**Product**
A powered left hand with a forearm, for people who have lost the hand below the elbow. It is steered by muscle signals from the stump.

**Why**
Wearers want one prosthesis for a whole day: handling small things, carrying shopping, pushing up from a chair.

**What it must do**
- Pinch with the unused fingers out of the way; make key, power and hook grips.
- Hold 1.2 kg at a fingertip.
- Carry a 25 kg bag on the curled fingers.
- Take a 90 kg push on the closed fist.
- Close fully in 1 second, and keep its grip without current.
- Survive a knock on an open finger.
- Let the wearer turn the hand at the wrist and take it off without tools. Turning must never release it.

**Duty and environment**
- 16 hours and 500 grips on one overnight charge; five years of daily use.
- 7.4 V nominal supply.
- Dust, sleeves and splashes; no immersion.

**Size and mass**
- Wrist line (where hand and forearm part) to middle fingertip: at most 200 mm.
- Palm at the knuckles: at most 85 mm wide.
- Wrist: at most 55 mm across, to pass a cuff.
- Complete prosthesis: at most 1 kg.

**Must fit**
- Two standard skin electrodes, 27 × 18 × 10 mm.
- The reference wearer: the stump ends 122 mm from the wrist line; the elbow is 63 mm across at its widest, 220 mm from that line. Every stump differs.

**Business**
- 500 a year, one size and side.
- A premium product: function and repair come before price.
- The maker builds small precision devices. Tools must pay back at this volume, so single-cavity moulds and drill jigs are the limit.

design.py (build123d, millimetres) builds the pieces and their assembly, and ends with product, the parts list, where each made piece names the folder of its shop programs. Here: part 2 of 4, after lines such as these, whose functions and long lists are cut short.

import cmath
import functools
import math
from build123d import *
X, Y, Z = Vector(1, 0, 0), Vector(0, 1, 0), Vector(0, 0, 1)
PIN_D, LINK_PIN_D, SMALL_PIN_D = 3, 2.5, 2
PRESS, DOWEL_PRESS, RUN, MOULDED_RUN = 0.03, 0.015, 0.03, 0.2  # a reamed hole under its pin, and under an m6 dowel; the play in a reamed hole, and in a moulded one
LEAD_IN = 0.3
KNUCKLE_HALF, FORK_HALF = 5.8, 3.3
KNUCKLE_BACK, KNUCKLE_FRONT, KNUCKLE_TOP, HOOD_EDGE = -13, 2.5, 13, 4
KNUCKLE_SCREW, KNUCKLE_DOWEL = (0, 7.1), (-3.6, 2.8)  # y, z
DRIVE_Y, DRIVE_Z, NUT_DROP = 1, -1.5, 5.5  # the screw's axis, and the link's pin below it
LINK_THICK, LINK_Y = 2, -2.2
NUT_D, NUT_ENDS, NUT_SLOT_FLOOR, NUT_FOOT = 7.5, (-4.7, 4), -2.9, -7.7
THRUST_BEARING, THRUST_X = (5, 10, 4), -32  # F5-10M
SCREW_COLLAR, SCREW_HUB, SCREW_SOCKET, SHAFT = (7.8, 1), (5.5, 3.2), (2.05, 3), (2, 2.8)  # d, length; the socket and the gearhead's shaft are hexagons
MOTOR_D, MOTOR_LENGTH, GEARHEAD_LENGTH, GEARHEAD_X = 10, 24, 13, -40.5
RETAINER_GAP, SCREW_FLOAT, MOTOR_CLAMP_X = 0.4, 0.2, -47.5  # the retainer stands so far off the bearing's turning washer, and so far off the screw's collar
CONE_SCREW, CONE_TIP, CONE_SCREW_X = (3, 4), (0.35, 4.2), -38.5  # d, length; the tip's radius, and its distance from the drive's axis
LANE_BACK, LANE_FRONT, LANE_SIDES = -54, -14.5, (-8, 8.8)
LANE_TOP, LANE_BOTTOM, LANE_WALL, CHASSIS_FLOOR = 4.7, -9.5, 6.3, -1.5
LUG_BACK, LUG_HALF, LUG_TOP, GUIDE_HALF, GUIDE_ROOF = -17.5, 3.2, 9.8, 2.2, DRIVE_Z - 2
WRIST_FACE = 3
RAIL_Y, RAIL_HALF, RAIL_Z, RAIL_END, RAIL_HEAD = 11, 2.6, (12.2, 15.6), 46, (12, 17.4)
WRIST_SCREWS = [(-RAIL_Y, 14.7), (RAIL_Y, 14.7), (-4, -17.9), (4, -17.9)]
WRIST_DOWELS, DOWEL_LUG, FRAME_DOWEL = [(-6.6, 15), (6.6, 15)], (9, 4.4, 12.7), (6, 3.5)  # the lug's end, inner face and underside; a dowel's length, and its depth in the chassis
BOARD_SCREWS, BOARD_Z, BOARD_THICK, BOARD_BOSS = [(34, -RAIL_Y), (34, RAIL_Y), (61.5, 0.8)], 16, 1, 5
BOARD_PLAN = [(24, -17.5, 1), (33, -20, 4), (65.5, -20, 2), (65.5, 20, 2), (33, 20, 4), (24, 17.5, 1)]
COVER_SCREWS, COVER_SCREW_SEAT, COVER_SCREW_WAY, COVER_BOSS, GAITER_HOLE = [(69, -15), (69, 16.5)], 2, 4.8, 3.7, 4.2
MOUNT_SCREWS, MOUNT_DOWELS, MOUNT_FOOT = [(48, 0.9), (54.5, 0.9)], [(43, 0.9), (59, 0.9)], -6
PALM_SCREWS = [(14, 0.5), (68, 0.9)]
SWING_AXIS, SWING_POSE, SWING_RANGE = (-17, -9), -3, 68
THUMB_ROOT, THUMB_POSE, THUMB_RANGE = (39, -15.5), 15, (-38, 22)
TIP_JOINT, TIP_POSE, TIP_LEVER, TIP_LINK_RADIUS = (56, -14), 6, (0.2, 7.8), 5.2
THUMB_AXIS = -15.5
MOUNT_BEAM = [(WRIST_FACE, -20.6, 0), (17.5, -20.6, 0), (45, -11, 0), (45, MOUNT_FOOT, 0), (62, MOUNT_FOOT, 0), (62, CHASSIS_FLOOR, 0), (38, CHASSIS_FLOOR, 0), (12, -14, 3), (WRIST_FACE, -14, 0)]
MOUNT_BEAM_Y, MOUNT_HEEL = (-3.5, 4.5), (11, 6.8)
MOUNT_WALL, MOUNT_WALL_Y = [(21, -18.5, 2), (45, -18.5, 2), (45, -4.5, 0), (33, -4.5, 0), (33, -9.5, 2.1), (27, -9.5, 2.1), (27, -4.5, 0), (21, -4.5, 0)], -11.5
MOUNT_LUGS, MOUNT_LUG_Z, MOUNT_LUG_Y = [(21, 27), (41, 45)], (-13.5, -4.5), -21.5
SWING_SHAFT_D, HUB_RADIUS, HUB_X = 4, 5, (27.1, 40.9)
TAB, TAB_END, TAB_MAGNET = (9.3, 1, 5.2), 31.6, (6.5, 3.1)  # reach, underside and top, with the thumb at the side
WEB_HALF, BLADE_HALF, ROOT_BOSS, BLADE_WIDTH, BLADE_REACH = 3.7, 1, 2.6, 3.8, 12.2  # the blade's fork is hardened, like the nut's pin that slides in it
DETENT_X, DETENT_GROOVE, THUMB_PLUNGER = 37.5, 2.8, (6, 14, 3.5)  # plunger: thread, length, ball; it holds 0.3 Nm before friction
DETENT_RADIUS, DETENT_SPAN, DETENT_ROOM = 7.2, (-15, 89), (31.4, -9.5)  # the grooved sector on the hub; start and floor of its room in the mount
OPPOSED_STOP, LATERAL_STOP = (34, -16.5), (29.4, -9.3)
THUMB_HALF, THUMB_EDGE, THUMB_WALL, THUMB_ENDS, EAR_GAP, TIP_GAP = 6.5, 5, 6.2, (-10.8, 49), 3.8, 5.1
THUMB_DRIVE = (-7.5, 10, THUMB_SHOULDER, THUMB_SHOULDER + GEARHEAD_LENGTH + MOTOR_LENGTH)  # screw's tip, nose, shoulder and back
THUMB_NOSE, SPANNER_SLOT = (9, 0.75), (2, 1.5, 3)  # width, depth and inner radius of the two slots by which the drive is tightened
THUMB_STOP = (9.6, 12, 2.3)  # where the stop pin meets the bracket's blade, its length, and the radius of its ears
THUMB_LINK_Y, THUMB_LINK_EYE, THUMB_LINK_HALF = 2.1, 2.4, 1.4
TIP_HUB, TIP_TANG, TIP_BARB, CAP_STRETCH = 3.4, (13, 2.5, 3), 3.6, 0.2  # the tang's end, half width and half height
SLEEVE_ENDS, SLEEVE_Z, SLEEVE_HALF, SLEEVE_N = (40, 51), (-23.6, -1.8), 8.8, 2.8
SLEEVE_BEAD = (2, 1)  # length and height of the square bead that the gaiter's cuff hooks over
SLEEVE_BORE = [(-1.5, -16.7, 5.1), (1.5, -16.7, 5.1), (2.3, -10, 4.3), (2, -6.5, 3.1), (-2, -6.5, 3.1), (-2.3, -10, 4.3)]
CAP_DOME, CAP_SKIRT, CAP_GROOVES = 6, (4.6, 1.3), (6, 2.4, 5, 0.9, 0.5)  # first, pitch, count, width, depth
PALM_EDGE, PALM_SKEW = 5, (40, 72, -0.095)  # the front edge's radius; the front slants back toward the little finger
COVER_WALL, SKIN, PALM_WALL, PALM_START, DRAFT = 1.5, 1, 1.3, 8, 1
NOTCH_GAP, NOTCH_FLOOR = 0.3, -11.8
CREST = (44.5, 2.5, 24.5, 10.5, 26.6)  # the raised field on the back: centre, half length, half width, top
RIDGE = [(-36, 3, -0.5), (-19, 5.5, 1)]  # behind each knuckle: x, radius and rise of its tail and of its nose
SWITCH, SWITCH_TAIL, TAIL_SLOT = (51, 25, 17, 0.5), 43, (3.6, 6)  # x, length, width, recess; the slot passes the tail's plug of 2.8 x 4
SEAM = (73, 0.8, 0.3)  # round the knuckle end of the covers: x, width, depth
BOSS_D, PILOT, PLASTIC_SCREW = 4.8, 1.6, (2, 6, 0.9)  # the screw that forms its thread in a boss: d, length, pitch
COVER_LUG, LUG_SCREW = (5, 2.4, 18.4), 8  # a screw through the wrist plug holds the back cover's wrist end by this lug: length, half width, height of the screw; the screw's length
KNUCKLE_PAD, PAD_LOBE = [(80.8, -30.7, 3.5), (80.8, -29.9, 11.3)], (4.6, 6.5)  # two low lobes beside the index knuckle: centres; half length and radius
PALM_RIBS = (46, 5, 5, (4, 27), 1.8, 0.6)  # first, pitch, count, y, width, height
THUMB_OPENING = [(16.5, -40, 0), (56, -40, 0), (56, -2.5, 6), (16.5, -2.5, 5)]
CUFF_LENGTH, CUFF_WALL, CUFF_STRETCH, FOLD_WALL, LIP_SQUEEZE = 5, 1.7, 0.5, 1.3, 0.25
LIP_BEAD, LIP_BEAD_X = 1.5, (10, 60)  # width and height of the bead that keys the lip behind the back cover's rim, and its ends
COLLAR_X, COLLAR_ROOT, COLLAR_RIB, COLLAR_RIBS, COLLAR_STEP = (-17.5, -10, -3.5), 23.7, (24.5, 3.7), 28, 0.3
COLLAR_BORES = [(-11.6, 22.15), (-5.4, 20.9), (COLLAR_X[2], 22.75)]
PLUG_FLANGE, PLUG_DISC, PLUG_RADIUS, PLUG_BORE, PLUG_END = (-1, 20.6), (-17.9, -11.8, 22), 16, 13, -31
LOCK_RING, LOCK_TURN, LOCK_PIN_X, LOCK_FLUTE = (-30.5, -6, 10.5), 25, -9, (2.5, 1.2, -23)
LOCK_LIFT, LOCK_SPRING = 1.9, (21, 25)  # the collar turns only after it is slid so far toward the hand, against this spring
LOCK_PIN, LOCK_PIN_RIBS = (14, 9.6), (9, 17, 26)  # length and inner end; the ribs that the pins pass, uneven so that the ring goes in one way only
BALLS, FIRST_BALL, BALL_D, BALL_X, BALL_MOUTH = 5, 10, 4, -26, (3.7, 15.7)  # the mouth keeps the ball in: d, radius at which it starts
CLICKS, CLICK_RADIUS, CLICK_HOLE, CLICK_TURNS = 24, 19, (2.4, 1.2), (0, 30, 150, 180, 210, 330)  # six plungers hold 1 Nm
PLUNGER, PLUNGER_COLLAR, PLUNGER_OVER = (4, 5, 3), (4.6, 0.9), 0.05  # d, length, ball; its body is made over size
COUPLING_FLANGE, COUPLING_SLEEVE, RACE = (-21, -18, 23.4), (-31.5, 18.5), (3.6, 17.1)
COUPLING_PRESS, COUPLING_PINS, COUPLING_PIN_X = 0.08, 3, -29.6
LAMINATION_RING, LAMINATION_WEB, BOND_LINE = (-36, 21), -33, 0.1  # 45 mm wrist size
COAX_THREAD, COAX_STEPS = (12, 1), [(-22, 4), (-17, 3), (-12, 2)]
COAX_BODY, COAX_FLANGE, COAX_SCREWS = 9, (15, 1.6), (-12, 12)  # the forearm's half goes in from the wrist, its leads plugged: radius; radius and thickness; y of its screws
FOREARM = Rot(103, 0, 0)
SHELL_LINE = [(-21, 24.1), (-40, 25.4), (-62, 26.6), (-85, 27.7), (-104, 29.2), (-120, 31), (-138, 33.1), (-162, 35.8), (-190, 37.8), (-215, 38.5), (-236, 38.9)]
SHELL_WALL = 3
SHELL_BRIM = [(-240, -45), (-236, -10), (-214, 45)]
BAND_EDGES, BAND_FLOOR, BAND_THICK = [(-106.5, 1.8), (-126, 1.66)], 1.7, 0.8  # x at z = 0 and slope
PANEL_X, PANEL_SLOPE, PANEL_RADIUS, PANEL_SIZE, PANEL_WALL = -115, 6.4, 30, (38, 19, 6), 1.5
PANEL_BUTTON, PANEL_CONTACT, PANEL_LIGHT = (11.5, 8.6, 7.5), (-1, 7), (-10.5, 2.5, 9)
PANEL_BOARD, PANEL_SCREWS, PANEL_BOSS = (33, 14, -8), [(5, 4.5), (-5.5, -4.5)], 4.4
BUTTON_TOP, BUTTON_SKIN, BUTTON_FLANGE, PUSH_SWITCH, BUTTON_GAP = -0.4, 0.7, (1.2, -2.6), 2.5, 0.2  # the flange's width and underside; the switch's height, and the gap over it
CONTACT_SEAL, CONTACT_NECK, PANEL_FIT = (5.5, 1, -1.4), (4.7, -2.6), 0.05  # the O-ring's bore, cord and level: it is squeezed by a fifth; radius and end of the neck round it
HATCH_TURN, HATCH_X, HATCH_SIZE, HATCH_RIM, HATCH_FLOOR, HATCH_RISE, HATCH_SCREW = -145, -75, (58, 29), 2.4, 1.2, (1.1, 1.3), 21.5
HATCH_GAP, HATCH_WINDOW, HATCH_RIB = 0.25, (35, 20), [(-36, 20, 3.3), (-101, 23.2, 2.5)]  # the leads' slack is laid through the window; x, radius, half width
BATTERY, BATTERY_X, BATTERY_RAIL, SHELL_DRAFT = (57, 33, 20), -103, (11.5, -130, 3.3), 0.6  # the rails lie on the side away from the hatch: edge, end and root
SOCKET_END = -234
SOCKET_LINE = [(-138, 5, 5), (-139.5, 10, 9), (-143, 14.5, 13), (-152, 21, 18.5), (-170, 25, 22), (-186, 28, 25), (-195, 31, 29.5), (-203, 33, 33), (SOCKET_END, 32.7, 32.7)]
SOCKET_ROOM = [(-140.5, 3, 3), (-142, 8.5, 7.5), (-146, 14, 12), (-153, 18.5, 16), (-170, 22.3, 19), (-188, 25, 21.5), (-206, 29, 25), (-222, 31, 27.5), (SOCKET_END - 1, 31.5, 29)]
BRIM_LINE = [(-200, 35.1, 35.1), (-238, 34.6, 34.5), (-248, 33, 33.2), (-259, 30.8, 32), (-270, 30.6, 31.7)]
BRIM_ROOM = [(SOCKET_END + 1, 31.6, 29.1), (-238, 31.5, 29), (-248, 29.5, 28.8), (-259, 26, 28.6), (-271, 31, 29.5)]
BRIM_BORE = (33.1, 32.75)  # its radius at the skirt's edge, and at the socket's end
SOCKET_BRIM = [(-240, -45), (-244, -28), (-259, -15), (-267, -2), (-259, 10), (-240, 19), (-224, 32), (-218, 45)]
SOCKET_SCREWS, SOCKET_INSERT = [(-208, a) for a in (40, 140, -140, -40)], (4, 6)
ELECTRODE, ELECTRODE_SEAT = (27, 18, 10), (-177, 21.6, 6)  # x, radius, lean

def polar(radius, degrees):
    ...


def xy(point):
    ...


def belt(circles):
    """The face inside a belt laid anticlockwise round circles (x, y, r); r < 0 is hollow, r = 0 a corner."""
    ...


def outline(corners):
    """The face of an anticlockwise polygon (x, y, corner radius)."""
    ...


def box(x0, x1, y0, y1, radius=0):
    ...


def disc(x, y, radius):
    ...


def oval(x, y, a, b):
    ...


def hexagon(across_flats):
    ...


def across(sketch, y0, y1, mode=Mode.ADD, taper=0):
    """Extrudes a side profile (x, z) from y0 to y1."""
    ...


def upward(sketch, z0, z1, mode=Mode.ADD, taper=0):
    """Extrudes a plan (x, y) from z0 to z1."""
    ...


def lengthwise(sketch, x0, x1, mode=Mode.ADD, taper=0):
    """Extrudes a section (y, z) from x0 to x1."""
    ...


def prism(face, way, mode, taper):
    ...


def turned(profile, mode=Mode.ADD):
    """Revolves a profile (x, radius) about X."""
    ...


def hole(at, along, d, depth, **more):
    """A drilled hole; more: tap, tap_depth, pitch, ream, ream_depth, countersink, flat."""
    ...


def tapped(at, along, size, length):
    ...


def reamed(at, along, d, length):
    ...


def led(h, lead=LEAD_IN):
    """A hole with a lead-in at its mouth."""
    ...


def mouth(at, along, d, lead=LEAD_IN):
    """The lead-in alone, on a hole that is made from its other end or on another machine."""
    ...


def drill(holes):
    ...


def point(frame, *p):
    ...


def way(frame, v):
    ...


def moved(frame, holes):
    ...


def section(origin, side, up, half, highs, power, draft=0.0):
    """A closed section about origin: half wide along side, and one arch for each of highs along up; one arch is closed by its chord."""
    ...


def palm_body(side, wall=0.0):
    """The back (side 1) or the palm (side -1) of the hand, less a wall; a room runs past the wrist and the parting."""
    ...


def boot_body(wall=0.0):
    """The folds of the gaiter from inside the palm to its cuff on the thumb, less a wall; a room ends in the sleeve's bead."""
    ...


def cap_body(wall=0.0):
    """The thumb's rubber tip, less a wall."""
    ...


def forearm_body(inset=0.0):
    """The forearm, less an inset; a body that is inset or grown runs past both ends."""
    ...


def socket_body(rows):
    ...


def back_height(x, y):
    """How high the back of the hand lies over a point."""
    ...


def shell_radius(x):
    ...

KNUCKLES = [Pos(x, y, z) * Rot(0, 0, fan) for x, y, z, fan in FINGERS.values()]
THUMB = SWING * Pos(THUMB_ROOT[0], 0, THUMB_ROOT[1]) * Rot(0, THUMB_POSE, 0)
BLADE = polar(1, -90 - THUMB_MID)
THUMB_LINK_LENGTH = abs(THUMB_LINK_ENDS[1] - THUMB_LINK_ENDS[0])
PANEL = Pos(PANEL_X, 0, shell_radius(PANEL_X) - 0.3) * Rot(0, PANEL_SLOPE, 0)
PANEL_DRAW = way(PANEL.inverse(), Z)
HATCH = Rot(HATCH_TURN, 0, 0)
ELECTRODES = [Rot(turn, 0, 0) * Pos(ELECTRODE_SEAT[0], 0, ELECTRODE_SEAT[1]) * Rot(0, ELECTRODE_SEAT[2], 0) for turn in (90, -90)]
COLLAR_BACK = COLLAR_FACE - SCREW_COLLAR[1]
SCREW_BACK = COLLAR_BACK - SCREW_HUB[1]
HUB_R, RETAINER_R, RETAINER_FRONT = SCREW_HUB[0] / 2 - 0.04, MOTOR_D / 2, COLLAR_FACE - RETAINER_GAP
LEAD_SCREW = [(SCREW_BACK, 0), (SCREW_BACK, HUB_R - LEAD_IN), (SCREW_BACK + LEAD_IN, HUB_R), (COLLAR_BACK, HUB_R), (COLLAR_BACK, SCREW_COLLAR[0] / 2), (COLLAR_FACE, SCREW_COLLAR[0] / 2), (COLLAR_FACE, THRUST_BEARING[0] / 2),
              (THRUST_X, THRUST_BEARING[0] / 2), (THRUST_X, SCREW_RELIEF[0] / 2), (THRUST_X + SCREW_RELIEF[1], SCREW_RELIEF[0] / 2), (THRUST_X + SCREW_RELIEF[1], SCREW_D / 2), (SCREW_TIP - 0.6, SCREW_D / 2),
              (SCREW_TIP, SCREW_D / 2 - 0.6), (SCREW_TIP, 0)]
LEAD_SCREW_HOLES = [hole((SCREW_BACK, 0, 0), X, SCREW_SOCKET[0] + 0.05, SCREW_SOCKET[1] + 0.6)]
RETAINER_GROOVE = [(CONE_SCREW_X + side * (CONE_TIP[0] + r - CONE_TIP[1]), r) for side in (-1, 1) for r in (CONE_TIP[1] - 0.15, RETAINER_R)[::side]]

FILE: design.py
RETAINER = [(GEARHEAD_X, SCREW_HUB[0] / 2), (GEARHEAD_X, RETAINER_R), *RETAINER_GROOVE, (RETAINER_FRONT - LEAD_IN, RETAINER_R), (RETAINER_FRONT, RETAINER_R - LEAD_IN),
            (RETAINER_FRONT, SCREW_COLLAR[0] / 2 + 0.2), (COLLAR_BACK - SCREW_FLOAT, SCREW_COLLAR[0] / 2 + 0.2), (COLLAR_BACK - SCREW_FLOAT, SCREW_HUB[0] / 2)]


def make_lead_screw():
    """Its collar runs between the thrust bearing and the retainer. The gearhead's shaft slides in its socket, and so takes no thrust either way."""
    with BuildPart() as part:
        turned(LEAD_SCREW)
        drill(LEAD_SCREW_HOLES)
        lengthwise(hexagon(SCREW_SOCKET[0]), SCREW_BACK, SCREW_BACK + SCREW_SOCKET[1], Mode.SUBTRACT)
    return part.part


def make_bearing_retainer():
    """The screw's journal and rear thrust face. A cone-point screw sits on both flanks of its groove: that holds it both ways, and pushes it toward neither."""
    with BuildPart() as part:
        turned(RETAINER)
    return part.part


def lane_floor(knuckle):
    return min(CHASSIS_FLOOR, knuckle.position.Z + LANE_BOTTOM)


def lane_plan(n):
    """The block round one finger's drive; its front is the seat of the knuckle block."""
    y0, y1 = -KNUCKLE_HALF if n == 0 else LANE_SIDES[0], DRIVE_Y + LANE_WALL if n == len(KNUCKLES) - 1 else LANE_SIDES[1]
    corners = [(LANE_BACK, y0 if n == 0 else DRIVE_Y - LANE_WALL), (LANE_FRONT, y0), (KNUCKLE_BACK, -KNUCKLE_HALF), (KNUCKLE_BACK, KNUCKLE_HALF), (LANE_FRONT, KNUCKLE_HALF + 1.5), (LANE_FRONT, y1), (LANE_BACK, y1)]
    return outline([c for k, c in enumerate(corners) if k not in ((1,) if n == 0 else (5,) if n == len(KNUCKLES) - 1 else ())])


def chassis_top(y):
    """The height of the chassis where two lanes meet."""
    return max(k.position.Z for k in sorted(KNUCKLES, key=lambda k: abs(k.position.Y - y))[:2]) + LANE_TOP


LANE_START = (LANE_BACK, DRIVE_Y, DRIVE_Z)
LANE_BORES = [
    hole(LANE_START, X, MOTOR_D - 0.2, THRUST_X - LANE_BACK, ream=MOTOR_D + PRESS, flat=True),
    reamed(LANE_START, X, NUT_D, KNUCKLE_BACK - LANE_BACK + 0.5),
]
LANE_HOLES = [
    hole((KNUCKLE_BACK, *KNUCKLE_SCREW), -X, 2.7, KNUCKLE_BACK - LUG_BACK + 0.2),
    led(reamed((KNUCKLE_BACK, *KNUCKLE_DOWEL), -X, SMALL_PIN_D - DOWEL_PRESS, 3.8)),
    mouth((KNUCKLE_BACK, DRIVE_Y, DRIVE_Z), -X, NUT_D, 0.5),
]
CHASSIS_HOLES = [
    *(h for k in KNUCKLES for h in moved(k, LANE_HOLES)),
    *(h for k in KNUCKLES for h in moved(k, [tapped((x, DRIVE_Y, lane_floor(k) - k.position.Z), Z, 3, 5.5) for x in (MOTOR_CLAMP_X, CONE_SCREW_X)])),
    *(tapped((WRIST_FACE, y, z), X, 2.5, 6) for y, z in WRIST_SCREWS[:2]),
    *(tapped((x, y, BOARD_Z), -Z, 2, 4.8) for x, y in BOARD_SCREWS),
    *(tapped((x, y, CHASSIS_FLOOR), Z, 2.5, 6.3) for x, y in MOUNT_SCREWS),
    *(led(reamed((x, y, CHASSIS_FLOOR), Z, SMALL_PIN_D - DOWEL_PRESS, FRAME_DOWEL[1])) for x, y in MOUNT_DOWELS),
    *(led(reamed((WRIST_FACE, y, z), X, SMALL_PIN_D - DOWEL_PRESS, FRAME_DOWEL[1])) for y, z in WRIST_DOWELS),
    tapped((*PALM_SCREWS[1], CHASSIS_FLOOR), Z, 2, 6.2),
    *(hole((x, y, -4), Z, COVER_SCREW_WAY, chassis_top(y) - COVER_SCREW_SEAT + 4, flat=True) for x, y in COVER_SCREWS),
    *(hole((x, y, chassis_top(y)), -Z, 2.4, COVER_SCREW_SEAT + 0.5) for x, y in COVER_SCREWS),
]


def guide_plan():
    """The slot under a drive, in which the nut's foot slides."""
    return box(THRUST_X - 1.5, 0, DRIVE_Y - GUIDE_HALF, DRIVE_Y + GUIDE_HALF, 1.5)


def make_chassis():
    with BuildPart() as part:
        for n, k in enumerate(KNUCKLES):
            flat = Pos(0, 0, -k.position.Z) * k
            upward(flat * lane_plan(n), lane_floor(k), k.position.Z + LANE_TOP)
            upward(flat * box(LUG_BACK, KNUCKLE_BACK, -LUG_HALF, LUG_HALF), k.position.Z, k.position.Z + LUG_TOP)
        for y in (-RAIL_Y, RAIL_Y):
            upward(box(WRIST_FACE, RAIL_END, y - RAIL_HALF, y + RAIL_HALF), *RAIL_Z)
            upward(box(WRIST_FACE, RAIL_HEAD[0], y - RAIL_HALF, y + RAIL_HALF), RAIL_Z[0], RAIL_HEAD[1])
            upward(box(WRIST_FACE, DOWEL_LUG[0], *sorted((y, math.copysign(DOWEL_LUG[1], y)))), DOWEL_LUG[2], RAIL_HEAD[1])
        for x, y in BOARD_SCREWS[:2]:
            upward(box(x - BOARD_BOSS / 2, x + BOARD_BOSS / 2, y - RAIL_HALF, y + RAIL_HALF), RAIL_Z[0], BOARD_Z)
        upward(disc(*BOARD_SCREWS[2], BOARD_BOSS / 2), RAIL_Z[0], BOARD_Z)
        for x, y in COVER_SCREWS:
            upward(disc(x, y, COVER_BOSS), 0, chassis_top(y))
        lug = point(KNUCKLES[-1], LUG_BACK + 1.5, -LUG_HALF, 0)
        upward(belt([(*COVER_SCREWS[-1], COVER_BOSS - 0.1), (lug.X, lug.Y, 0.3)]), 0, chassis_top(COVER_SCREWS[-1][1]))
        for k in KNUCKLES:
            upward(k * guide_plan(), -15, GUIDE_ROOF, Mode.SUBTRACT)
            drill(moved(k, LANE_BORES))
        drill(CHASSIS_HOLES)
    return part.part


def make_control_board():
    with BuildPart() as part:
        upward(outline(BOARD_PLAN), 0, BOARD_THICK)
        drill([hole((x, y, BOARD_THICK), -Z, 2.2, 2) for x, y in BOARD_SCREWS])
    return part.part


# ---------------------------------------------------------------- thumb

MOUNT_HOLES = [
    led(reamed((MOUNT_LUGS[0][0], *SWING_AXIS), X, SWING_SHAFT_D - DOWEL_PRESS, MOUNT_LUGS[1][1] - MOUNT_LUGS[0][0] + 0.5)),
    *(led(reamed((x, y, CHASSIS_FLOOR), -Z, SMALL_PIN_D + RUN, FRAME_DOWEL[0] - FRAME_DOWEL[1] + 0.3)) for x, y in MOUNT_DOWELS[:1]),
    *(led(reamed((x, y, CHASSIS_FLOOR), -Z, SMALL_PIN_D + RUN, CHASSIS_FLOOR - MOUNT_FOOT + 0.5)) for x, y in MOUNT_DOWELS[1:]),
    *(tapped((WRIST_FACE, y, z), X, 2.5, 6) for y, z in WRIST_SCREWS[2:]),
    *(hole((x, y, MOUNT_FOOT), Z, 2.7, CHASSIS_FLOOR - MOUNT_FOOT + 0.3) for x, y in MOUNT_SCREWS),
    tapped((*PALM_SCREWS[0], MOUNT_BEAM[0][1]), Z, 2, 4.2),
    tapped((*LATERAL_STOP, MOUNT_WALL[0][1]), Z, 2.5, 11),
    tapped((OPPOSED_STOP[0], DETENT_ROOM[1], OPPOSED_STOP[1]), Y, 2.5, 7),
    tapped((DETENT_X, MOUNT_BEAM_Y[1], SWING_AXIS[1]), -Y, THUMB_PLUNGER[0], MOUNT_BEAM_Y[1] - DETENT_ROOM[1] + 2),
]


def make_thumb_mount():
    with BuildPart() as part:
        across(outline(MOUNT_BEAM), *MOUNT_BEAM_Y)
        across(box(WRIST_FACE, MOUNT_HEEL[0], MOUNT_BEAM[0][1], MOUNT_BEAM[-1][1]), -MOUNT_HEEL[1], MOUNT_HEEL[1])
        across(outline(MOUNT_WALL), MOUNT_WALL_Y, MOUNT_BEAM_Y[0])
        across(box(DETENT_ROOM[0], MOUNT_LUGS[1][0], -25, 0), MOUNT_WALL_Y, DETENT_ROOM[1], Mode.SUBTRACT)
        for x0, x1 in MOUNT_LUGS:
            across(box(x0, x1, *MOUNT_LUG_Z), MOUNT_LUG_Y, MOUNT_WALL_Y)
        drill(MOUNT_HOLES)
    return part.part


LATERAL = Rot(SWING_RANGE - SWING_POSE, 0, 0)  # the hand's directions on the bracket when the thumb is at the side
MAGNET_SEAT = point(LATERAL, HUB_X[0], *TAB_MAGNET)
BLADE_EYE = xy(complex(*THUMB_ROOT) + TIP_LINK_RADIUS * BLADE)
BRACKET_HOLES = [
    led(reamed((HUB_X[0], 0, 0), X, SWING_SHAFT_D + RUN, HUB_X[1] - HUB_X[0] + 0.5)),
    hole(MAGNET_SEAT, X, 3.05, 1, flat=True),
    led(reamed((THUMB_ROOT[0], WEB_HALF, THUMB_ROOT[1]), -Y, PIN_D + RUN, 2 * WEB_HALF + 0.5)),
    reamed((BLADE_EYE[0], BLADE_HALF, BLADE_EYE[1]), -Y, LINK_PIN_D - PRESS, 2 * BLADE_HALF + 0.5),
]
GROOVE_RADIUS = math.sqrt(DETENT_RADIUS ** 2 - DETENT_GROOVE ** 2 / 4)
DETENT_GROOVES = [xy(polar(GROOVE_RADIUS, turn - SWING_POSE)) for turn in (0, SWING_RANGE)]


def make_swing_bracket():
    root = complex(*THUMB_ROOT)
    with BuildPart() as part:
        lengthwise(disc(0, 0, HUB_RADIUS), *HUB_X)
        lengthwise(Rot(0, 0, SWING_RANGE - SWING_POSE) * box(0, TAB[0], TAB[1], TAB[2], 0.8), HUB_X[0], TAB_END)
        first, last = ((*xy(polar(DETENT_RADIUS - 0.98, turn)), 1) for turn in DETENT_SPAN)
        lengthwise(belt([(0, 0, HUB_RADIUS - 0.5), first, (0, 0, DETENT_RADIUS), last]), TAB_END, HUB_X[1])
        for y, z in DETENT_GROOVES:
            lengthwise(disc(y, z, DETENT_GROOVE / 2), TAB_END, HUB_X[1], Mode.SUBTRACT)
        across(belt([(HUB_X[1], -3, 0), (TAB_END, -3, 0), (TAB_END, -9, 0), (*THUMB_ROOT, ROOT_BOSS), (HUB_X[1], -8, 0)]), -WEB_HALF, WEB_HALF)
        corners = [(0, -ROOT_BOSS + 0.2, 0), (TIP_LINK_RADIUS, -BLADE_WIDTH, 0), (BLADE_REACH, -BLADE_WIDTH, 2), (BLADE_REACH, BLADE_WIDTH, 2), (TIP_LINK_RADIUS, BLADE_WIDTH, 0), (0, ROOT_BOSS - 0.2, 0)]
        across(outline([(*xy(root + BLADE * complex(reach, side)), r) for reach, side, r in corners]), -BLADE_HALF, BLADE_HALF)
        across(belt([(*xy(root + BLADE * reach), SMALL_PIN_D / 2 + RUN) for reach in (-THUMB_AXIS - NUT_DROP - 0.1, 20)]), -9, 9, Mode.SUBTRACT)
        drill(BRACKET_HOLES)
    return part.part


THUMB_START = (THUMB_ENDS[1], 0, THUMB_AXIS)
THUMB_STOP_PIN = xy(polar(1, THUMB_POSE - THUMB_RANGE[1]) * BLADE * complex(THUMB_STOP[0], -BLADE_WIDTH - SMALL_PIN_D / 2))
THUMB_HOLES = [
    hole(THUMB_START, -X, MOTOR_D + 0.1, THUMB_ENDS[1] - THUMB_DRIVE[2], flat=True),
    hole((THUMB_DRIVE[2], 0, THUMB_AXIS), -X, THUMB_NOSE[0] - THUMB_NOSE[1], 6.5, tap=THUMB_NOSE[0], pitch=THUMB_NOSE[1], tap_depth=5.2, flat=True),
    reamed(THUMB_START, -X, NUT_D, THUMB_ENDS[1] - THUMB_ENDS[0] + 0.5),
    *(led(reamed((x, THUMB_HALF, z), -Y, d, 2 * THUMB_HALF + 0.5)) for x, z, d in [(0, 0, PIN_D - PRESS), (*TIP_JOINT, PIN_D - PRESS), (*THUMB_STOP_PIN, SMALL_PIN_D - DOWEL_PRESS)]),
]
THUMB_BACK = [(-20, 20, 0), (-20, THUMB_AXIS - 3.8, 0), (14, THUMB_AXIS - THUMB_WALL + 40, 40), (TIP_JOINT[0] + 11, THUMB_AXIS - THUMB_WALL, 0), (TIP_JOINT[0] + 11, 20, 0)]

THUMB_SIDE = [(-6, -25, 0), (THUMB_ENDS[1], -25, 0), (THUMB_ENDS[1], -18.5, 0), (*TIP_JOINT, 3.5), (THUMB_ENDS[1], THUMB_AXIS + THUMB_WALL, 0), (12, THUMB_AXIS + THUMB_WALL + 6, -6), (0, 0, 4),
              (*THUMB_STOP_PIN, THUMB_STOP[2]), (THUMB_ENDS[0], -14, 0)]


def make_thumb_body():
    with BuildPart() as part:
        across(belt(THUMB_BACK), -THUMB_HALF, THUMB_HALF)
        fillet([e for e in part.edges() if abs(e.center().Y) > THUMB_HALF - 0.01 and e.center().Z < THUMB_AXIS], THUMB_EDGE)
        across(belt(THUMB_SIDE), -9, 9, Mode.INTERSECT)
        upward(box(-20, 20, -EAR_GAP, EAR_GAP), THUMB_AXIS + THUMB_WALL, 9, Mode.SUBTRACT)
        upward(box(-20, THUMB_DRIVE[1] + 1.2, -GUIDE_HALF, GUIDE_HALF, 1.5), THUMB_AXIS + 2, 0, Mode.SUBTRACT)
        upward(box(THUMB_ENDS[1], TIP_JOINT[0] + 11, -TIP_GAP, TIP_GAP), -30, 0, Mode.SUBTRACT)
        drill(THUMB_HOLES)
    return part.part


TIP_HOLES = [led(reamed((0, TIP_GAP - 0.1, 0), -Y, PIN_D + RUN, 2 * TIP_GAP + 0.5)), reamed((TIP_LEVER[0], BLADE_HALF, TIP_LEVER[1]), -Y, LINK_PIN_D - PRESS, 2 * BLADE_HALF + 0.5)]


def tang(less=0.0):
    """The barbed blade that carries the thumb's cap."""
    end, half, high = TIP_TANG
    with BuildPart(mode=Mode.PRIVATE) as blade:
        across(belt([(0, 0, high - less), (end, 0, high - less)]), less - half, half - less)
        across(disc(end, 0, TIP_BARB - less), less - half, half - less)
    return blade.part


def make_thumb_tip():
    with BuildPart() as part:
        across(disc(0, 0, TIP_HUB), 0.1 - TIP_GAP, TIP_GAP - 0.1)
        add(tang())
        across(belt([(0, 0, TIP_TANG[2]), (*TIP_LEVER, 2.4)]), -BLADE_HALF, BLADE_HALF)
        drill(TIP_HOLES)
    return part.part


THUMB_LINK_HOLES = [reamed((x, 0, LINK_THICK), -Z, LINK_PIN_D + RUN, LINK_THICK + 0.5) for x in (0, THUMB_LINK_LENGTH)]


def make_thumb_link():
    neck, eye, far = THUMB_LINK_HALF + 5, THUMB_LINK_EYE, THUMB_LINK_LENGTH
    with BuildPart() as part:
        upward(belt([(0, 0, eye), (4.5, -neck, -5), (far - 4.5, -neck, -5), (far, 0, eye), (far - 4.5, neck, -5), (4.5, neck, -5)]), 0, LINK_THICK)
        drill(THUMB_LINK_HOLES)
    return part.part


def sleeve_body(inset=0.0, ends=SLEEVE_ENDS):
    high = (SLEEVE_Z[1] - SLEEVE_Z[0]) / 2
    return Solid.make_loft([section(Vector(x, 0, sum(SLEEVE_Z) / 2), Y, Z, SLEEVE_HALF - less, [high - less, less - high], SLEEVE_N) for x, less in zip(ends, (inset - 0.1, inset + 0.1))])


def sleeve_bead(inset=0.0):
    length, height = SLEEVE_BEAD
    return sleeve_body(inset - height, (SLEEVE_ENDS[0], SLEEVE_ENDS[0] + length))


def make_thumb_sleeve():
    with BuildPart() as part:
        add([sleeve_body(), sleeve_bead()])
        lengthwise(belt([(y, z, r + 0.12) for y, z, r in SLEEVE_BORE]), SLEEVE_ENDS[0] - 1, SLEEVE_ENDS[1] + 1, Mode.SUBTRACT, taper=0.6)
    return part.part


def make_thumb_cap():
    first, pitch, count, width, depth = CAP_GROOVES
    with BuildPart() as grooves:
        for k in range(count):
            lengthwise(box(-12, 12, -3 - k / 2, 14), first + k * pitch, first + k * pitch + width)
        add(cap_body(depth), mode=Mode.SUBTRACT)
    with BuildPart() as skirt:
        add(cap_body(CAP_SKIRT[1]))
        lengthwise(box(-20, 20, -20, 20), -9, CAP_SKIRT[0], Mode.INTERSECT)
    with BuildPart() as part:
        add(cap_body())
        add(grooves.part, mode=Mode.SUBTRACT)
        add(skirt.part, mode=Mode.SUBTRACT)
        add(tang(CAP_STRETCH), mode=Mode.SUBTRACT)
    return part.part


# ---------------------------------------------------------------- covers

def notches(side):
    """The gaps that the knuckle blocks stand in, on the back or the palm, with draft."""
    half = KNUCKLE_HALF + NOTCH_GAP
    with BuildPart(mode=Mode.PRIVATE) as gaps:
        for k in KNUCKLES:
            z = k.position.Z
            far, edge, back = (z + KNUCKLE_TOP + NOTCH_GAP, HOOD_EDGE, NOTCH_GAP) if side > 0 else (z + NOTCH_FLOOR, 0, 4)
            lean = (abs(far) + 2) * math.tan(math.radians(1.5))
            corners = [(-half - lean, -2 * side), (half + lean, -2 * side), (half, far, edge), (-half, far, edge)]
            prism(Pos(0, 0, -z) * k * (Plane.YZ.offset(KNUCKLE_BACK - back) * outline(corners[::side])), way(k, X * 15), Mode.ADD, 0)
    return gaps.part


def ridges(less=0.0):
    """The ridge that runs up to each knuckle, like a tendon."""
    with BuildPart(mode=Mode.PRIVATE) as all_four:
        for k in KNUCKLES:
            tail, nose = (Vector(p.X, p.Y, back_height(p.X, p.Y) + rise - r) for x, r, rise in RIDGE for p in [point(k, x, 0, 0)])
            length = (nose - tail).length
            half = belt([(0, 0, RIDGE[0][1] - less), (length, 0, RIDGE[1][1] - less)]) & box(-50, 50, -50, 0)
            revolve(Location(Plane(tail, x_dir=nose - tail, z_dir=(nose - tail).cross(Z))) * half, Axis(tail, nose - tail))
    return all_four.part


def seam(side):
    """The groove behind the knuckles; it widens away from the parting, for draft."""
    x, width, depth = SEAM
    corners = [(x - width / 2, -side), (x + width / 2, -side), (x + width / 2 + 0.4, 30 * side), (x - width / 2 - 0.4, 30 * side)]
    with BuildPart(mode=Mode.PRIVATE) as groove:
        extrude(Pos(-45 * PALM_SKEW[2], -45, 0) * (Plane.XZ * outline(corners[::side])), amount=90, dir=Y + X * PALM_SKEW[2])
        add(palm_body(side, depth), mode=Mode.SUBTRACT)
        if side > 0:
            add(ridges(depth), mode=Mode.SUBTRACT)
    return groove.part


def knuckle_pad():
    with BuildPart(mode=Mode.PRIVATE) as lobe:
        revolve(oval(0, 0, *PAD_LOBE) & box(-9, 9, 0, 9), Axis.X)
    with BuildPart(mode=Mode.PRIVATE) as pad:
        add([Pos(centre) * lobe.part for centre in KNUCKLE_PAD])
        split(bisect_by=Plane.XY)
    return pad.part


COVER_HOLES = [hole((WRIST_FACE, 0, COVER_LUG[2]), X, PILOT, COVER_LUG[0] + 0.5)]


def make_back_cover(drilled=True):
    (x, y, length, width, top), (lug, half, level) = CREST, COVER_LUG
    with BuildPart() as bosses:
        for u, v in COVER_SCREWS:
            upward(disc(u, v, BOSS_D / 2), chassis_top(v), 26, taper=-DRAFT)
        upward(box(WRIST_FACE + 0.04, WRIST_FACE + lug, -half, half, 0.5), level - half, 26, taper=-DRAFT / 2)
        add(palm_body(1, COVER_WALL / 2), mode=Mode.INTERSECT)
    with BuildPart() as part:
        add(palm_body(1))
        add(Solid.make_loft([section(Vector(x, y, top - drop), X, Y, length + 1.3 * drop, [width + 1.3 * drop, -width - 1.3 * drop], 2.4) for drop in (4, 0)]))
        add(ridges())
        add(knuckle_pad())
        add(palm_body(1, COVER_WALL), mode=Mode.SUBTRACT)
        add(bosses.part)
        add([notches(1), seam(1)], mode=Mode.SUBTRACT)
        upward(oval(SWITCH[0], y, SWITCH[1] / 2 + 0.2, SWITCH[2] / 2 + 0.2), top - SWITCH[3], top + 1, Mode.SUBTRACT)
        upward(box(SWITCH_TAIL - TAIL_SLOT[0] / 2, SWITCH_TAIL + TAIL_SLOT[0] / 2, y - TAIL_SLOT[1] / 2, y + TAIL_SLOT[1] / 2, 0.5), 21, top, Mode.SUBTRACT)
        for u, v in COVER_SCREWS:
            upward(disc(u, v, PILOT / 2), chassis_top(v), chassis_top(v) + 5, Mode.SUBTRACT)
        drill(COVER_HOLES * drilled)
    return part.part


PALM_SEATS = [(-22.7, MOUNT_BEAM[0][1]), (-12.2, CHASSIS_FLOOR)]  # each screw's head and its boss's foot


def make_palm_cover():
    with BuildPart() as bosses:
        for (u, v), (_, foot) in zip(PALM_SCREWS, PALM_SEATS):
            upward(disc(u, v, BOSS_D / 2 + 0.4), foot, -26, taper=-DRAFT)
        add(palm_body(-1, SKIN + PALM_WALL / 2), mode=Mode.INTERSECT)
    with BuildPart() as part:
        add(palm_body(-1, SKIN + 0.02))
        add(palm_body(-1, SKIN + PALM_WALL), mode=Mode.SUBTRACT)
        add(bosses.part)
        across(outline([(PALM_START + 0.5, -30), (99, -30), (99, -SKIN), (PALM_START, -SKIN)]), -50, 50, Mode.INTERSECT)
        upward(outline(THUMB_OPENING), -5, -30, Mode.SUBTRACT, taper=-DRAFT)
        add(notches(-1), mode=Mode.SUBTRACT)
        for (u, v), (head, foot) in zip(PALM_SCREWS, PALM_SEATS):
            drill([hole((u, v, head), Z, 2.2, foot - head + 1, countersink=4.6)])
            upward(disc(u, v, 2.3), head, -30, Mode.SUBTRACT)
        for u, v in COVER_SCREWS:
            upward(disc(u, v, COVER_SCREW_WAY / 2), -5, -30, Mode.SUBTRACT)
    return part.part


def make_gaiter():
    """The rubber skin of the palm with the folds round the thumb's root; its lip hooks over the palm cover's rim, and the bead on it is trapped by the back cover, whose screws pass two holes."""
    first, pitch, count, span, width, height = PALM_RIBS
    with BuildPart() as ribs:
        for k in range(count):
            upward(belt([(first + k * pitch, y, width / 2) for y in span]), -30, -5)
        add(Pos(0, 0, -height) * palm_body(-1), mode=Mode.INTERSECT)
    with BuildPart() as room:
        add(palm_body(-1, SKIN))
        upward(box(PALM_START, 99, -50, 50), -SKIN - LIP_SQUEEZE, 5, Mode.SUBTRACT)
    with BuildPart() as beads:
        add(palm_body(1, COVER_WALL + 0.05))
        add(palm_body(1, COVER_WALL + LIP_BEAD), mode=Mode.SUBTRACT)
        upward(box(*LIP_BEAD_X, -50, 50), -0.6, LIP_BEAD, Mode.INTERSECT)
    with BuildPart() as part:
        add(palm_body(-1))
        add(boot_body())
        add(ribs.part)
        add(room.part, mode=Mode.SUBTRACT)
        add(palm_body(-1, SKIN + PALM_WALL), mode=Mode.SUBTRACT)
        add(beads.part)
        add(boot_body(FOLD_WALL), mode=Mode.SUBTRACT)
        add(THUMB * sleeve_bead(CUFF_STRETCH), mode=Mode.SUBTRACT)
        add(THUMB * sleeve_body(CUFF_STRETCH), mode=Mode.SUBTRACT)
        add([notches(-1), seam(-1)], mode=Mode.SUBTRACT)
        for u, v in COVER_SCREWS:
            upward(disc(u, v, GAITER_HOLE / 2), -5, -18, Mode.SUBTRACT)
    return part.part


# ---------------------------------------------------------------- wrist

PLUG = [(WRIST_FACE, 0), (WRIST_FACE, PLUG_FLANGE[1] - 0.3), (WRIST_FACE - 0.3, PLUG_FLANGE[1]), (PLUG_FLANGE[0], PLUG_FLANGE[1]), (PLUG_FLANGE[0], PLUG_RADIUS - 0.1), (PLUG_DISC[1], PLUG_RADIUS - 0.1), (PLUG_DISC[1], PLUG_DISC[2]),
        (PLUG_DISC[0], PLUG_DISC[2]), (PLUG_DISC[0], PLUG_RADIUS - RUN), (PLUG_END + 1, PLUG_RADIUS - RUN), (PLUG_END, PLUG_RADIUS - RUN - 1), (PLUG_END, PLUG_BORE + 0.4), (PLUG_END + 0.4, PLUG_BORE), (PLUG_FLANGE[0], PLUG_BORE), (PLUG_FLANGE[0], 0)]
BALL_TURNS = [Rot(FIRST_BALL + 360 * k / BALLS, 0, 0) for k in range(BALLS)]
CLICK_PLACES = [xy(polar(CLICK_RADIUS, turn)) for turn in CLICK_TURNS]
COAX_HOLE = dict(tap=COAX_THREAD[0], pitch=COAX_THREAD[1], tap_depth=6)
PLUG_THREAD = hole((WRIST_FACE, 0, 0), -X, COAX_THREAD[0] - COAX_THREAD[1], 8, **COAX_HOLE)
SCREW_WAYS = [hole((PLUG_DISC[0], y, z), X, 4.7, PLUG_FLANGE[0] - PLUG_DISC[0], flat=True) for y, z in [*WRIST_SCREWS, (0, COVER_LUG[2])]]
FLANGE_HOLES = [hole((WRIST_FACE, y, z), -X, 2.7, 4.5) for y, z in WRIST_SCREWS] + [led(hole((WRIST_FACE, y, z), -X, SMALL_PIN_D + 0.05, FRAME_DOWEL[0] - FRAME_DOWEL[1] + 0.4, flat=True)) for y, z in WRIST_DOWELS]
FLANGE_HOLES += [hole((WRIST_FACE, 0, COVER_LUG[2]), -X, PLASTIC_SCREW[0] + 0.1, 4.5)]
PLUNGER_SEATS = [h for y, z in CLICK_PLACES for h in (hole((PLUG_DISC[0], y, z), X, PLUNGER_COLLAR[0] + 0.1, PLUNGER_COLLAR[1], flat=True), reamed((PLUG_DISC[0], y, z), X, PLUNGER[0], PLUG_DISC[1] - PLUG_DISC[0] + 0.5))]
# Each ball's seat is drilled from the far wall, and stops short of a narrower mouth
BALL_SEATS = [h for turn in BALL_TURNS for h in moved(turn, [hole((BALL_X, 0, PLUG_RADIUS), -Z, BALL_MOUTH[0], 4), hole((BALL_X, 0, -PLUG_RADIUS), Z, BALL_D + 0.1, PLUG_RADIUS + BALL_MOUTH[1])])]
PLUG_HOLES = [PLUG_THREAD, *SCREW_WAYS, *FLANGE_HOLES, *PLUNGER_SEATS, *BALL_SEATS]
LOCK_SLOT = (4.42, 1.78, 0.15)  # half length, which stops the collar; where the notch begins; the play on the pin
LOCK_SLOT_TURNS = [round(360 * (k + 0.5) / COLLAR_RIBS - LOCK_TURN / 2, 1) for k in LOCK_PIN_RIBS]
LOCK_PIN_WAYS = [Rot(LOCK_TURN / 2 + turn, 0, 0) for turn in LOCK_SLOT_TURNS]


def lock_slot():
    """A bayonet slot: the spring holds the pin in the notch, whose square flank no twist of the collar can climb."""
    half, notch, play = LOCK_SLOT
    seat, front = LOCK_PIN_X - SMALL_PIN_D / 2, LOCK_PIN_X + LOCK_LIFT + SMALL_PIN_D / 2
    rear = front - SMALL_PIN_D - play
    return outline([(seat, -half, 0.9), (front, -half, 0.9), (front, half, 0.9), (rear, half, 0.9), (rear, -notch, 0.2), (seat, -notch, 0.9)])


def make_wrist_plug():
    with BuildPart() as part:
        turned(PLUG)
        for turn in LOCK_SLOT_TURNS:
            prism(Rot(turn, 0, 0) * lock_slot(), way(Rot(turn, 0, 0), Z * 25), Mode.SUBTRACT, 0)
        drill(PLUG_HOLES)
    return part.part


LOCK_RADIUS = PLUG_BORE - RUN
LOCK = [(LOCK_RING[0], LOCK_RING[2]), (LOCK_RING[0], LOCK_RADIUS), (LOCK_RING[1] - 0.5, LOCK_RADIUS), (LOCK_RING[1], LOCK_RADIUS - 0.5), LOCK_RING[1:]]
LOCK_HOLES = [h for turn in LOCK_PIN_WAYS for h in moved(turn, [led(reamed((LOCK_PIN_X, 0, PLUG_BORE), -Z, SMALL_PIN_D - DOWEL_PRESS, 3.2))])]
COLLAR_HOLES = [h for turn in LOCK_PIN_WAYS for h in moved(turn, [hole((LOCK_PIN_X, 0, COLLAR_RIB[0] + 0.1), -Z, SMALL_PIN_D + 0.05, 4.5)])]


def make_locking_ring():
    """Slid and then turned by the collar, it brings its flutes behind the balls and frees the hand."""
    with BuildPart() as part:
        turned(LOCK)
        for k in range(BALLS):
            lengthwise(disc(*xy(polar(PLUG_BORE - LOCK_FLUTE[1] + LOCK_FLUTE[0], 90 + FIRST_BALL + LOCK_TURN + 360 * k / BALLS)), LOCK_FLUTE[0]), LOCK_RING[0], LOCK_FLUTE[2], Mode.SUBTRACT)
        drill(LOCK_HOLES)
    return part.part


def make_collar(drilled=True):
    (rear, middle, front), (top, width), lean = COLLAR_X, COLLAR_RIB, math.tan(math.radians(0.6))
    (x0, r0), (x1, r1), (x2, r2) = COLLAR_BORES
    with BuildPart() as rib:
        for end, rise in ((front, top + 0.1), (rear, top + 0.1 - COLLAR_STEP)):
            lengthwise(outline([(23.2, -width / 2 - 0.3), (rise, 0.3 - width / 2, 0.4), (rise, width / 2 - 0.3, 0.4), (23.2, width / 2 + 0.3)]), middle, end, taper=0.6)
    with BuildPart() as part:
        turned([(rear, r0 + (x0 - rear) * lean), (x0, r0), (x0, r1), (x1, r1 + (x1 - x0) * lean), (x1, r2), (x2, r2 + (x2 - x1) * lean), (front, COLLAR_ROOT), (middle, COLLAR_ROOT + (front - middle) * lean), (rear, COLLAR_ROOT)])
        add([Rot(360 * (k + 0.5) / COLLAR_RIBS, 0, 0) * rib.part for k in range(COLLAR_RIBS)])
        drill(COLLAR_HOLES * drilled)
    return part.part


COUPLING_SEAT = COUPLING_SLEEVE[1] + COUPLING_PRESS / 2
COUPLING = [(COUPLING_FLANGE[1], PLUG_RADIUS + 0.5), (COUPLING_FLANGE[1], COUPLING_FLANGE[2] - 0.3), (COUPLING_FLANGE[1] - 0.3, COUPLING_FLANGE[2]), (COUPLING_FLANGE[0], COUPLING_FLANGE[2]), (COUPLING_FLANGE[0], COUPLING_SEAT),
            (COUPLING_SLEEVE[0] + 0.4, COUPLING_SEAT), (COUPLING_SLEEVE[0], COUPLING_SEAT - 0.4), (COUPLING_SLEEVE[0], PLUG_RADIUS), (BALL_X - RACE[0] / 2, PLUG_RADIUS), (BALL_X - RACE[0] / 2, RACE[1]),
            (BALL_X + RACE[0] / 2, RACE[1]), (BALL_X + RACE[0] / 2, PLUG_RADIUS), (COUPLING_FLANGE[1] - 0.5, PLUG_RADIUS)]
INDEX_HOLES = [hole((COUPLING_FLANGE[1], *xy(polar(CLICK_RADIUS, 360 * k / CLICKS))), -X, *CLICK_HOLE) for k in range(CLICKS)]
COUPLING_PIN_WAYS = [Rot(360 * k / COUPLING_PINS, 0, 0) for k in range(COUPLING_PINS)]
COUPLING_PIN_HOLES = [h for turn in COUPLING_PIN_WAYS for h in moved(turn, [hole((COUPLING_PIN_X, 0, COUPLING_SEAT), -Z, SMALL_PIN_D + 0.1, 3.2)])]


def make_coupling():
    with BuildPart() as part:
        turned(COUPLING)
        drill(INDEX_HOLES + COUPLING_PIN_HOLES)
    return part.part


RING_GROOVES, RING_GROOVE = (-34, -27), (2, 0.8)  # they key the bond
RING = [(LAMINATION_RING[0], COAX_BODY + RUN), (LAMINATION_RING[0], LAMINATION_RING[1] - 0.5), (LAMINATION_RING[0] + 0.5, LAMINATION_RING[1]),
        *((x + dx * RING_GROOVE[0], LAMINATION_RING[1] - dr * RING_GROOVE[1]) for x in RING_GROOVES for dx, dr in ((0, 0), (0, 1), (1, 1), (1, 0))),
        (COUPLING_FLANGE[0], LAMINATION_RING[1]), (COUPLING_FLANGE[0], COUPLING_SLEEVE[1] + 0.4), (COUPLING_FLANGE[0] - 0.4, COUPLING_SLEEVE[1]), (LAMINATION_WEB, COUPLING_SLEEVE[1]),
        (LAMINATION_WEB, COAX_BODY + RUN + 0.5), (LAMINATION_WEB - 0.5, COAX_BODY + RUN)]
RING_HOLES = [*moved(FOREARM, [tapped((LAMINATION_RING[0], y, 0), X, 2, LAMINATION_WEB - LAMINATION_RING[0] + 1) for y in COAX_SCREWS]),
              *(h for turn in COUPLING_PIN_WAYS for h in moved(turn, [reamed((COUPLING_PIN_X, 0, LAMINATION_RING[1]), -Z, SMALL_PIN_D - DOWEL_PRESS, 3.2)]))]


def make_lamination_ring():
    with BuildPart() as part:
        turned(RING)
        drill(RING_HOLES)
    return part.part


# ---------------------------------------------------------------- forearm

def band_zone(less=0.0):
    (x0, s0), (x1, s1) = BAND_EDGES
    return outline([(x0 - less - 45 * s0, -45), (x0 - less + 45 * s0, 45), (x1 + less + 45 * s1, 45), (x1 + less - 45 * s1, -45)])


def panel_plan(less=0.0):
    return box(less - PANEL_SIZE[0] / 2, PANEL_SIZE[0] / 2 - less, less - PANEL_SIZE[1] / 2, PANEL_SIZE[1] / 2 - less, PANEL_SIZE[2] - less)


def hatch_plan(less=0.0):
    return oval(HATCH_X, 0, HATCH_SIZE[0] / 2 - less, HATCH_SIZE[1] / 2 - less)


def brim(line):
    """All that lies beyond a line (x, z) at the elbow."""
    edges = [Edge.make_spline([Vector(p) for p in line]), *Wire.make_polygon([line[-1], (-300, line[-1][1]), (-300, line[0][1]), line[0]], close=False).edges()]
    return Face(Wire(edges))


SOCKET_PLACES = [Rot(turn, 0, 0) * Pos(x, 0, shell_radius(x)) for x, turn in SOCKET_SCREWS]
HATCH_PLACES = [HATCH * Pos(x, 0, shell_radius(x) + HATCH_RISE[1] - 0.45) for x in (HATCH_X - HATCH_SCREW, HATCH_X + HATCH_SCREW)]
SHELL_HOLES = [*(h for p in HATCH_PLACES for h in moved(p, [hole((0, 0, -2), -Z, PILOT, 5.5)])), *(h for p in SOCKET_PLACES for h in moved(p, [hole((0, 0, 0), -Z, 3.4, 4)]))]
SOCKET_HOLES = [h for p in SOCKET_PLACES for h in moved(p, [hole((0, 0, -SHELL_WALL - 2), -Z, SOCKET_INSERT[0], SOCKET_INSERT[1] - 1.6)])]
BRIM_HOLES = [h for p in SOCKET_PLACES for h in moved(p, [hole((0, 0, -SHELL_WALL), -Z, SOCKET_INSERT[0], 3)])]


def shell_windows():
    """The openings behind the panel and behind the hatch."""
    return (PANEL * extrude(Pos(0, 0, -SHELL_WALL) * panel_plan(1.7), amount=4, dir=PANEL_DRAW, both=True, mode=Mode.PRIVATE),
            HATCH * upward(oval(HATCH_X, 0, HATCH_WINDOW[0] / 2, HATCH_WINDOW[1] / 2), HATCH_RIB[0][1], 32, Mode.PRIVATE))


def make_forearm_shell(drilled=True):
    (wrist, _), (seat, radius), (edge, end, root) = SHELL_LINE[0], LAMINATION_RING, BATTERY_RAIL
    lean = math.tan(math.radians(SHELL_DRAFT))
    with BuildPart() as groove:
        for side in (1, -1):
            across(band_zone(0.2), 0, side * 40, taper=-SHELL_DRAFT)
        add(forearm_body(BAND_FLOOR), mode=Mode.SUBTRACT)
    with BuildPart() as panel_seat:
        extrude(Pos(0, 0, -PANEL_WALL / 2) * panel_plan(-0.25), amount=6, dir=PANEL_DRAW, both=True)
        lengthwise(disc(0, -PANEL_RADIUS, PANEL_RADIUS - PANEL_WALL - 0.05), -30, 30, Mode.SUBTRACT)
    with BuildPart() as hatch_seat:
        upward(hatch_plan(-0.2), 15, 40)
        add(forearm_body(HATCH_FLOOR), mode=Mode.SUBTRACT)
    with BuildPart() as fittings:
        turned([(wrist, radius + BOND_LINE + (wrist - seat) * lean), (wrist, 30), (seat - 8, 30), (seat - 8, 24), (seat, radius + BOND_LINE)])
        bed = BATTERY[2] / 2 - (seat - BATTERY_X) * lean
        for y in (edge, -edge - 20):
            lengthwise(box(y, y + 20, bed, bed + root), seat, end, taper=SHELL_DRAFT)
        add(HATCH * Solid.make_loft([(Plane.YZ.offset(x) * box(-half, half, r, 30)).outer_wire() for x, r, half in HATCH_RIB]))
        add(forearm_body(SHELL_WALL - 0.8), mode=Mode.INTERSECT)
    with BuildPart() as part:
        add(forearm_body())
        add(forearm_body(SHELL_WALL), mode=Mode.SUBTRACT)
        add(fittings.part)
        add(groove.part, mode=Mode.SUBTRACT)
        for cut in (PANEL * panel_seat.part, HATCH * hatch_seat.part, *shell_windows()):
            add(cut, mode=Mode.SUBTRACT)
        add(Solid.make_loft([(Plane.XZ.offset(y) * Pos(abs(y) * lean, 0) * brim(SHELL_BRIM)).outer_wire() for y in (-45, 0, 45)], ruled=True), mode=Mode.SUBTRACT)
        drill(SHELL_HOLES * drilled)
    return part.part


def make_band():
    """A thin split ring that springs into the groove round the forearm."""
    with BuildPart() as part:
        across(band_zone(0.45), -50, 50)
        add(forearm_body(BAND_FLOOR - BAND_THICK), mode=Mode.INTERSECT)
        add(forearm_body(BAND_FLOOR - 0.03), mode=Mode.SUBTRACT)
        upward(box(-250, 0, -0.3, 0.3), -50, 0, Mode.SUBTRACT)
    return part.part


def make_hatch_rim():
    with BuildPart() as part:
        upward(hatch_plan(), 15, 40)
        upward(hatch_plan(HATCH_RIM), 15, 40, Mode.SUBTRACT)
        add(forearm_body(-HATCH_RISE[0]), mode=Mode.INTERSECT)
        add(forearm_body(HATCH_FLOOR - 0.03), mode=Mode.SUBTRACT)
    return part.part


def make_hatch():
    with BuildPart() as part:
        upward(hatch_plan(HATCH_RIM + HATCH_GAP), 15, 40)
        add(forearm_body(-HATCH_RISE[1]), mode=Mode.INTERSECT)
        add(forearm_body(HATCH_FLOOR - 0.01), mode=Mode.SUBTRACT)
        for x, _, z in (point(HATCH.inverse() * p, 0, 0, 0) for p in HATCH_PLACES):
            drill([hole((x, 0, z), -Z, 2.2, 4, countersink=4.5)])
            upward(disc(x, 0, 2.25), z, z + 2, Mode.SUBTRACT)
    return part.part


def make_inner_socket():
    with BuildPart() as part:
        add(socket_body(SOCKET_LINE))
        add(socket_body(SOCKET_ROOM), mode=Mode.SUBTRACT)
        across(brim(SOCKET_BRIM), -50, 50, Mode.SUBTRACT)
        for p in ELECTRODES:
            extrude(p * Pos(0, 0, -4) * box(-ELECTRODE[0] / 2 - 0.2, ELECTRODE[0] / 2 + 0.2, -ELECTRODE[1] / 2 - 0.2, ELECTRODE[1] / 2 + 0.2, 3.2), amount=16, mode=Mode.SUBTRACT)
        drill(SOCKET_HOLES)
    return part.part

def brim_bore(more=0.0):
    """The room for the socket in the brim's skirt."""
    return turned([(BRIM_LINE[0][0] + 1, 0), (BRIM_LINE[0][0] + 1, BRIM_BORE[0] + more), (SOCKET_END - more, BRIM_BORE[1] + more), (SOCKET_END - more, 0)], Mode.PRIVATE)


def make_socket_brim(drilled=True):
    with BuildPart() as part:
        add(socket_body(BRIM_LINE))
        add(brim_bore(), mode=Mode.SUBTRACT)
        add(socket_body(BRIM_ROOM), mode=Mode.SUBTRACT)
        across(brim(SOCKET_BRIM), -50, 50, Mode.SUBTRACT)
        drill(BRIM_HOLES * drilled)
    return part.part


def make_charging_panel():
    with BuildPart() as part:
        upward(panel_plan(), -4, 1)
        lengthwise(disc(0, -PANEL_RADIUS, PANEL_RADIUS), -30, 30, Mode.INTERSECT)
        lengthwise(disc(0, -PANEL_RADIUS, PANEL_RADIUS - PANEL_WALL), -30, 30, Mode.SUBTRACT)
        upward(disc(PANEL_CONTACT[0], 0, CONTACT_NECK[0]), -1, CONTACT_NECK[1], taper=DRAFT)
        for u, v in PANEL_SCREWS:
            upward(disc(u, v, PANEL_BOSS / 2), -1, PANEL_BOARD[2] + BOARD_THICK, taper=DRAFT)
            upward(disc(u, v, PILOT / 2), -9, -1.4, Mode.SUBTRACT)
        upward(oval(PANEL_BUTTON[0], 0, PANEL_BUTTON[1] / 2 + BOND_LINE, PANEL_BUTTON[2] / 2 + BOND_LINE), -2, 1, Mode.SUBTRACT)
        drill([led(hole((PANEL_CONTACT[0], 0, CONTACT_NECK[1]), Z, PANEL_CONTACT[1] + 2 * PANEL_FIT, 4))])
        upward(light_plan(BOND_LINE), -2, 1, Mode.SUBTRACT)
    return part.part


def light_plan(more=0.0):
    x, width, length = PANEL_LIGHT
    return belt([(x, side * (length - width) / 2, width / 2 + more) for side in (-1, 1)])


def make_light_guide():
    with BuildPart() as part:
        upward(light_plan(), 0, 3)
    return part.part


def make_button():
    """A rubber cap over the board's push switch. Its wall and flange are bonded to the panel all round, and only its thin crown moves."""
    (x, length, width), (flange, underside) = PANEL_BUTTON, BUTTON_FLANGE
    with BuildPart() as part:
        upward(oval(x, 0, length / 2 + flange, width / 2 + flange), underside, -1)
        lengthwise(disc(0, -PANEL_RADIUS, PANEL_RADIUS - PANEL_WALL - 0.02), -30, 30, Mode.INTERSECT)
        upward(oval(x, 0, length / 2, width / 2), underside, BUTTON_TOP)
        fillet(part.edges().group_by(Axis.Z)[-1], 0.6)
        upward(oval(x, 0, length / 2 - BUTTON_SKIN, width / 2 - BUTTON_SKIN), underside, BUTTON_TOP - BUTTON_SKIN, Mode.SUBTRACT)
        upward(disc(x, 0, 1.2), BUTTON_TOP - BUTTON_SKIN, PANEL_BOARD[2] + BOARD_THICK + PUSH_SWITCH + BUTTON_GAP)
    return part.part


def make_panel_board():
    length, width, _ = PANEL_BOARD
    with BuildPart() as part:
        upward(box(-length / 2, length / 2, -width / 2, width / 2, 4), 0, BOARD_THICK)
        drill([hole((x, y, BOARD_THICK), -Z, 2.4, 2) for x, y in PANEL_SCREWS])
    return part.part


# ---------------------------------------------------------------- bought parts

def upright(profile):
    """Revolves a profile (radius, z) about Z."""
    return revolve(Plane.XZ * Face(Wire.make_polygon(profile)), Axis.Z)


def hex_socket(across_flats, top, depth):
    upward(hexagon(across_flats), top - depth, top + 1, Mode.SUBTRACT)


def make_screw(d, length, head, key):
    """head: its profile (radius, z) from the shank to the crown."""
    with BuildPart() as part:
        upright([(0, -length), (0.38 * d, -length), (d / 2, 0.12 * d - length), *head, (0, head[-1][1])])
        hex_socket(key, head[-1][1], 0.45 * d)
    return part.part


def make_cap_screw(length):  # ISO 4762 M2.5
    return make_screw(2.5, length, [(1.25, 0), (2.25, 0), (2.25, 2.3), (2.05, 2.5)], 2)


def make_countersunk_screw(length):  # ISO 10642 M2
    return make_screw(2, length, [(1, -1.24), (2.24, 0)], 1.3)


def make_set_screw(d, length):  # ISO 4026
    return make_screw(d, length, [(d / 2, 0)], d / 2)


def make_cone_screw():  # ISO 4027
    (d, length), tip = CONE_SCREW, CONE_TIP[0]
    with BuildPart() as part:
        upright([(0, -length), (tip, -length), (d / 2, d / 2 - tip - length), (d / 2, 0), (0, 0)])
        hex_socket(d / 2, 0, 0.45 * d)
    return part.part


def make_button_screw():  # ISO 7380 M3
    return make_screw(3, 8, [(1.5, 0), (2.85, 0), (2.85, 0.25), (2.4, 0.9), (1.3, 1.65)], 2)
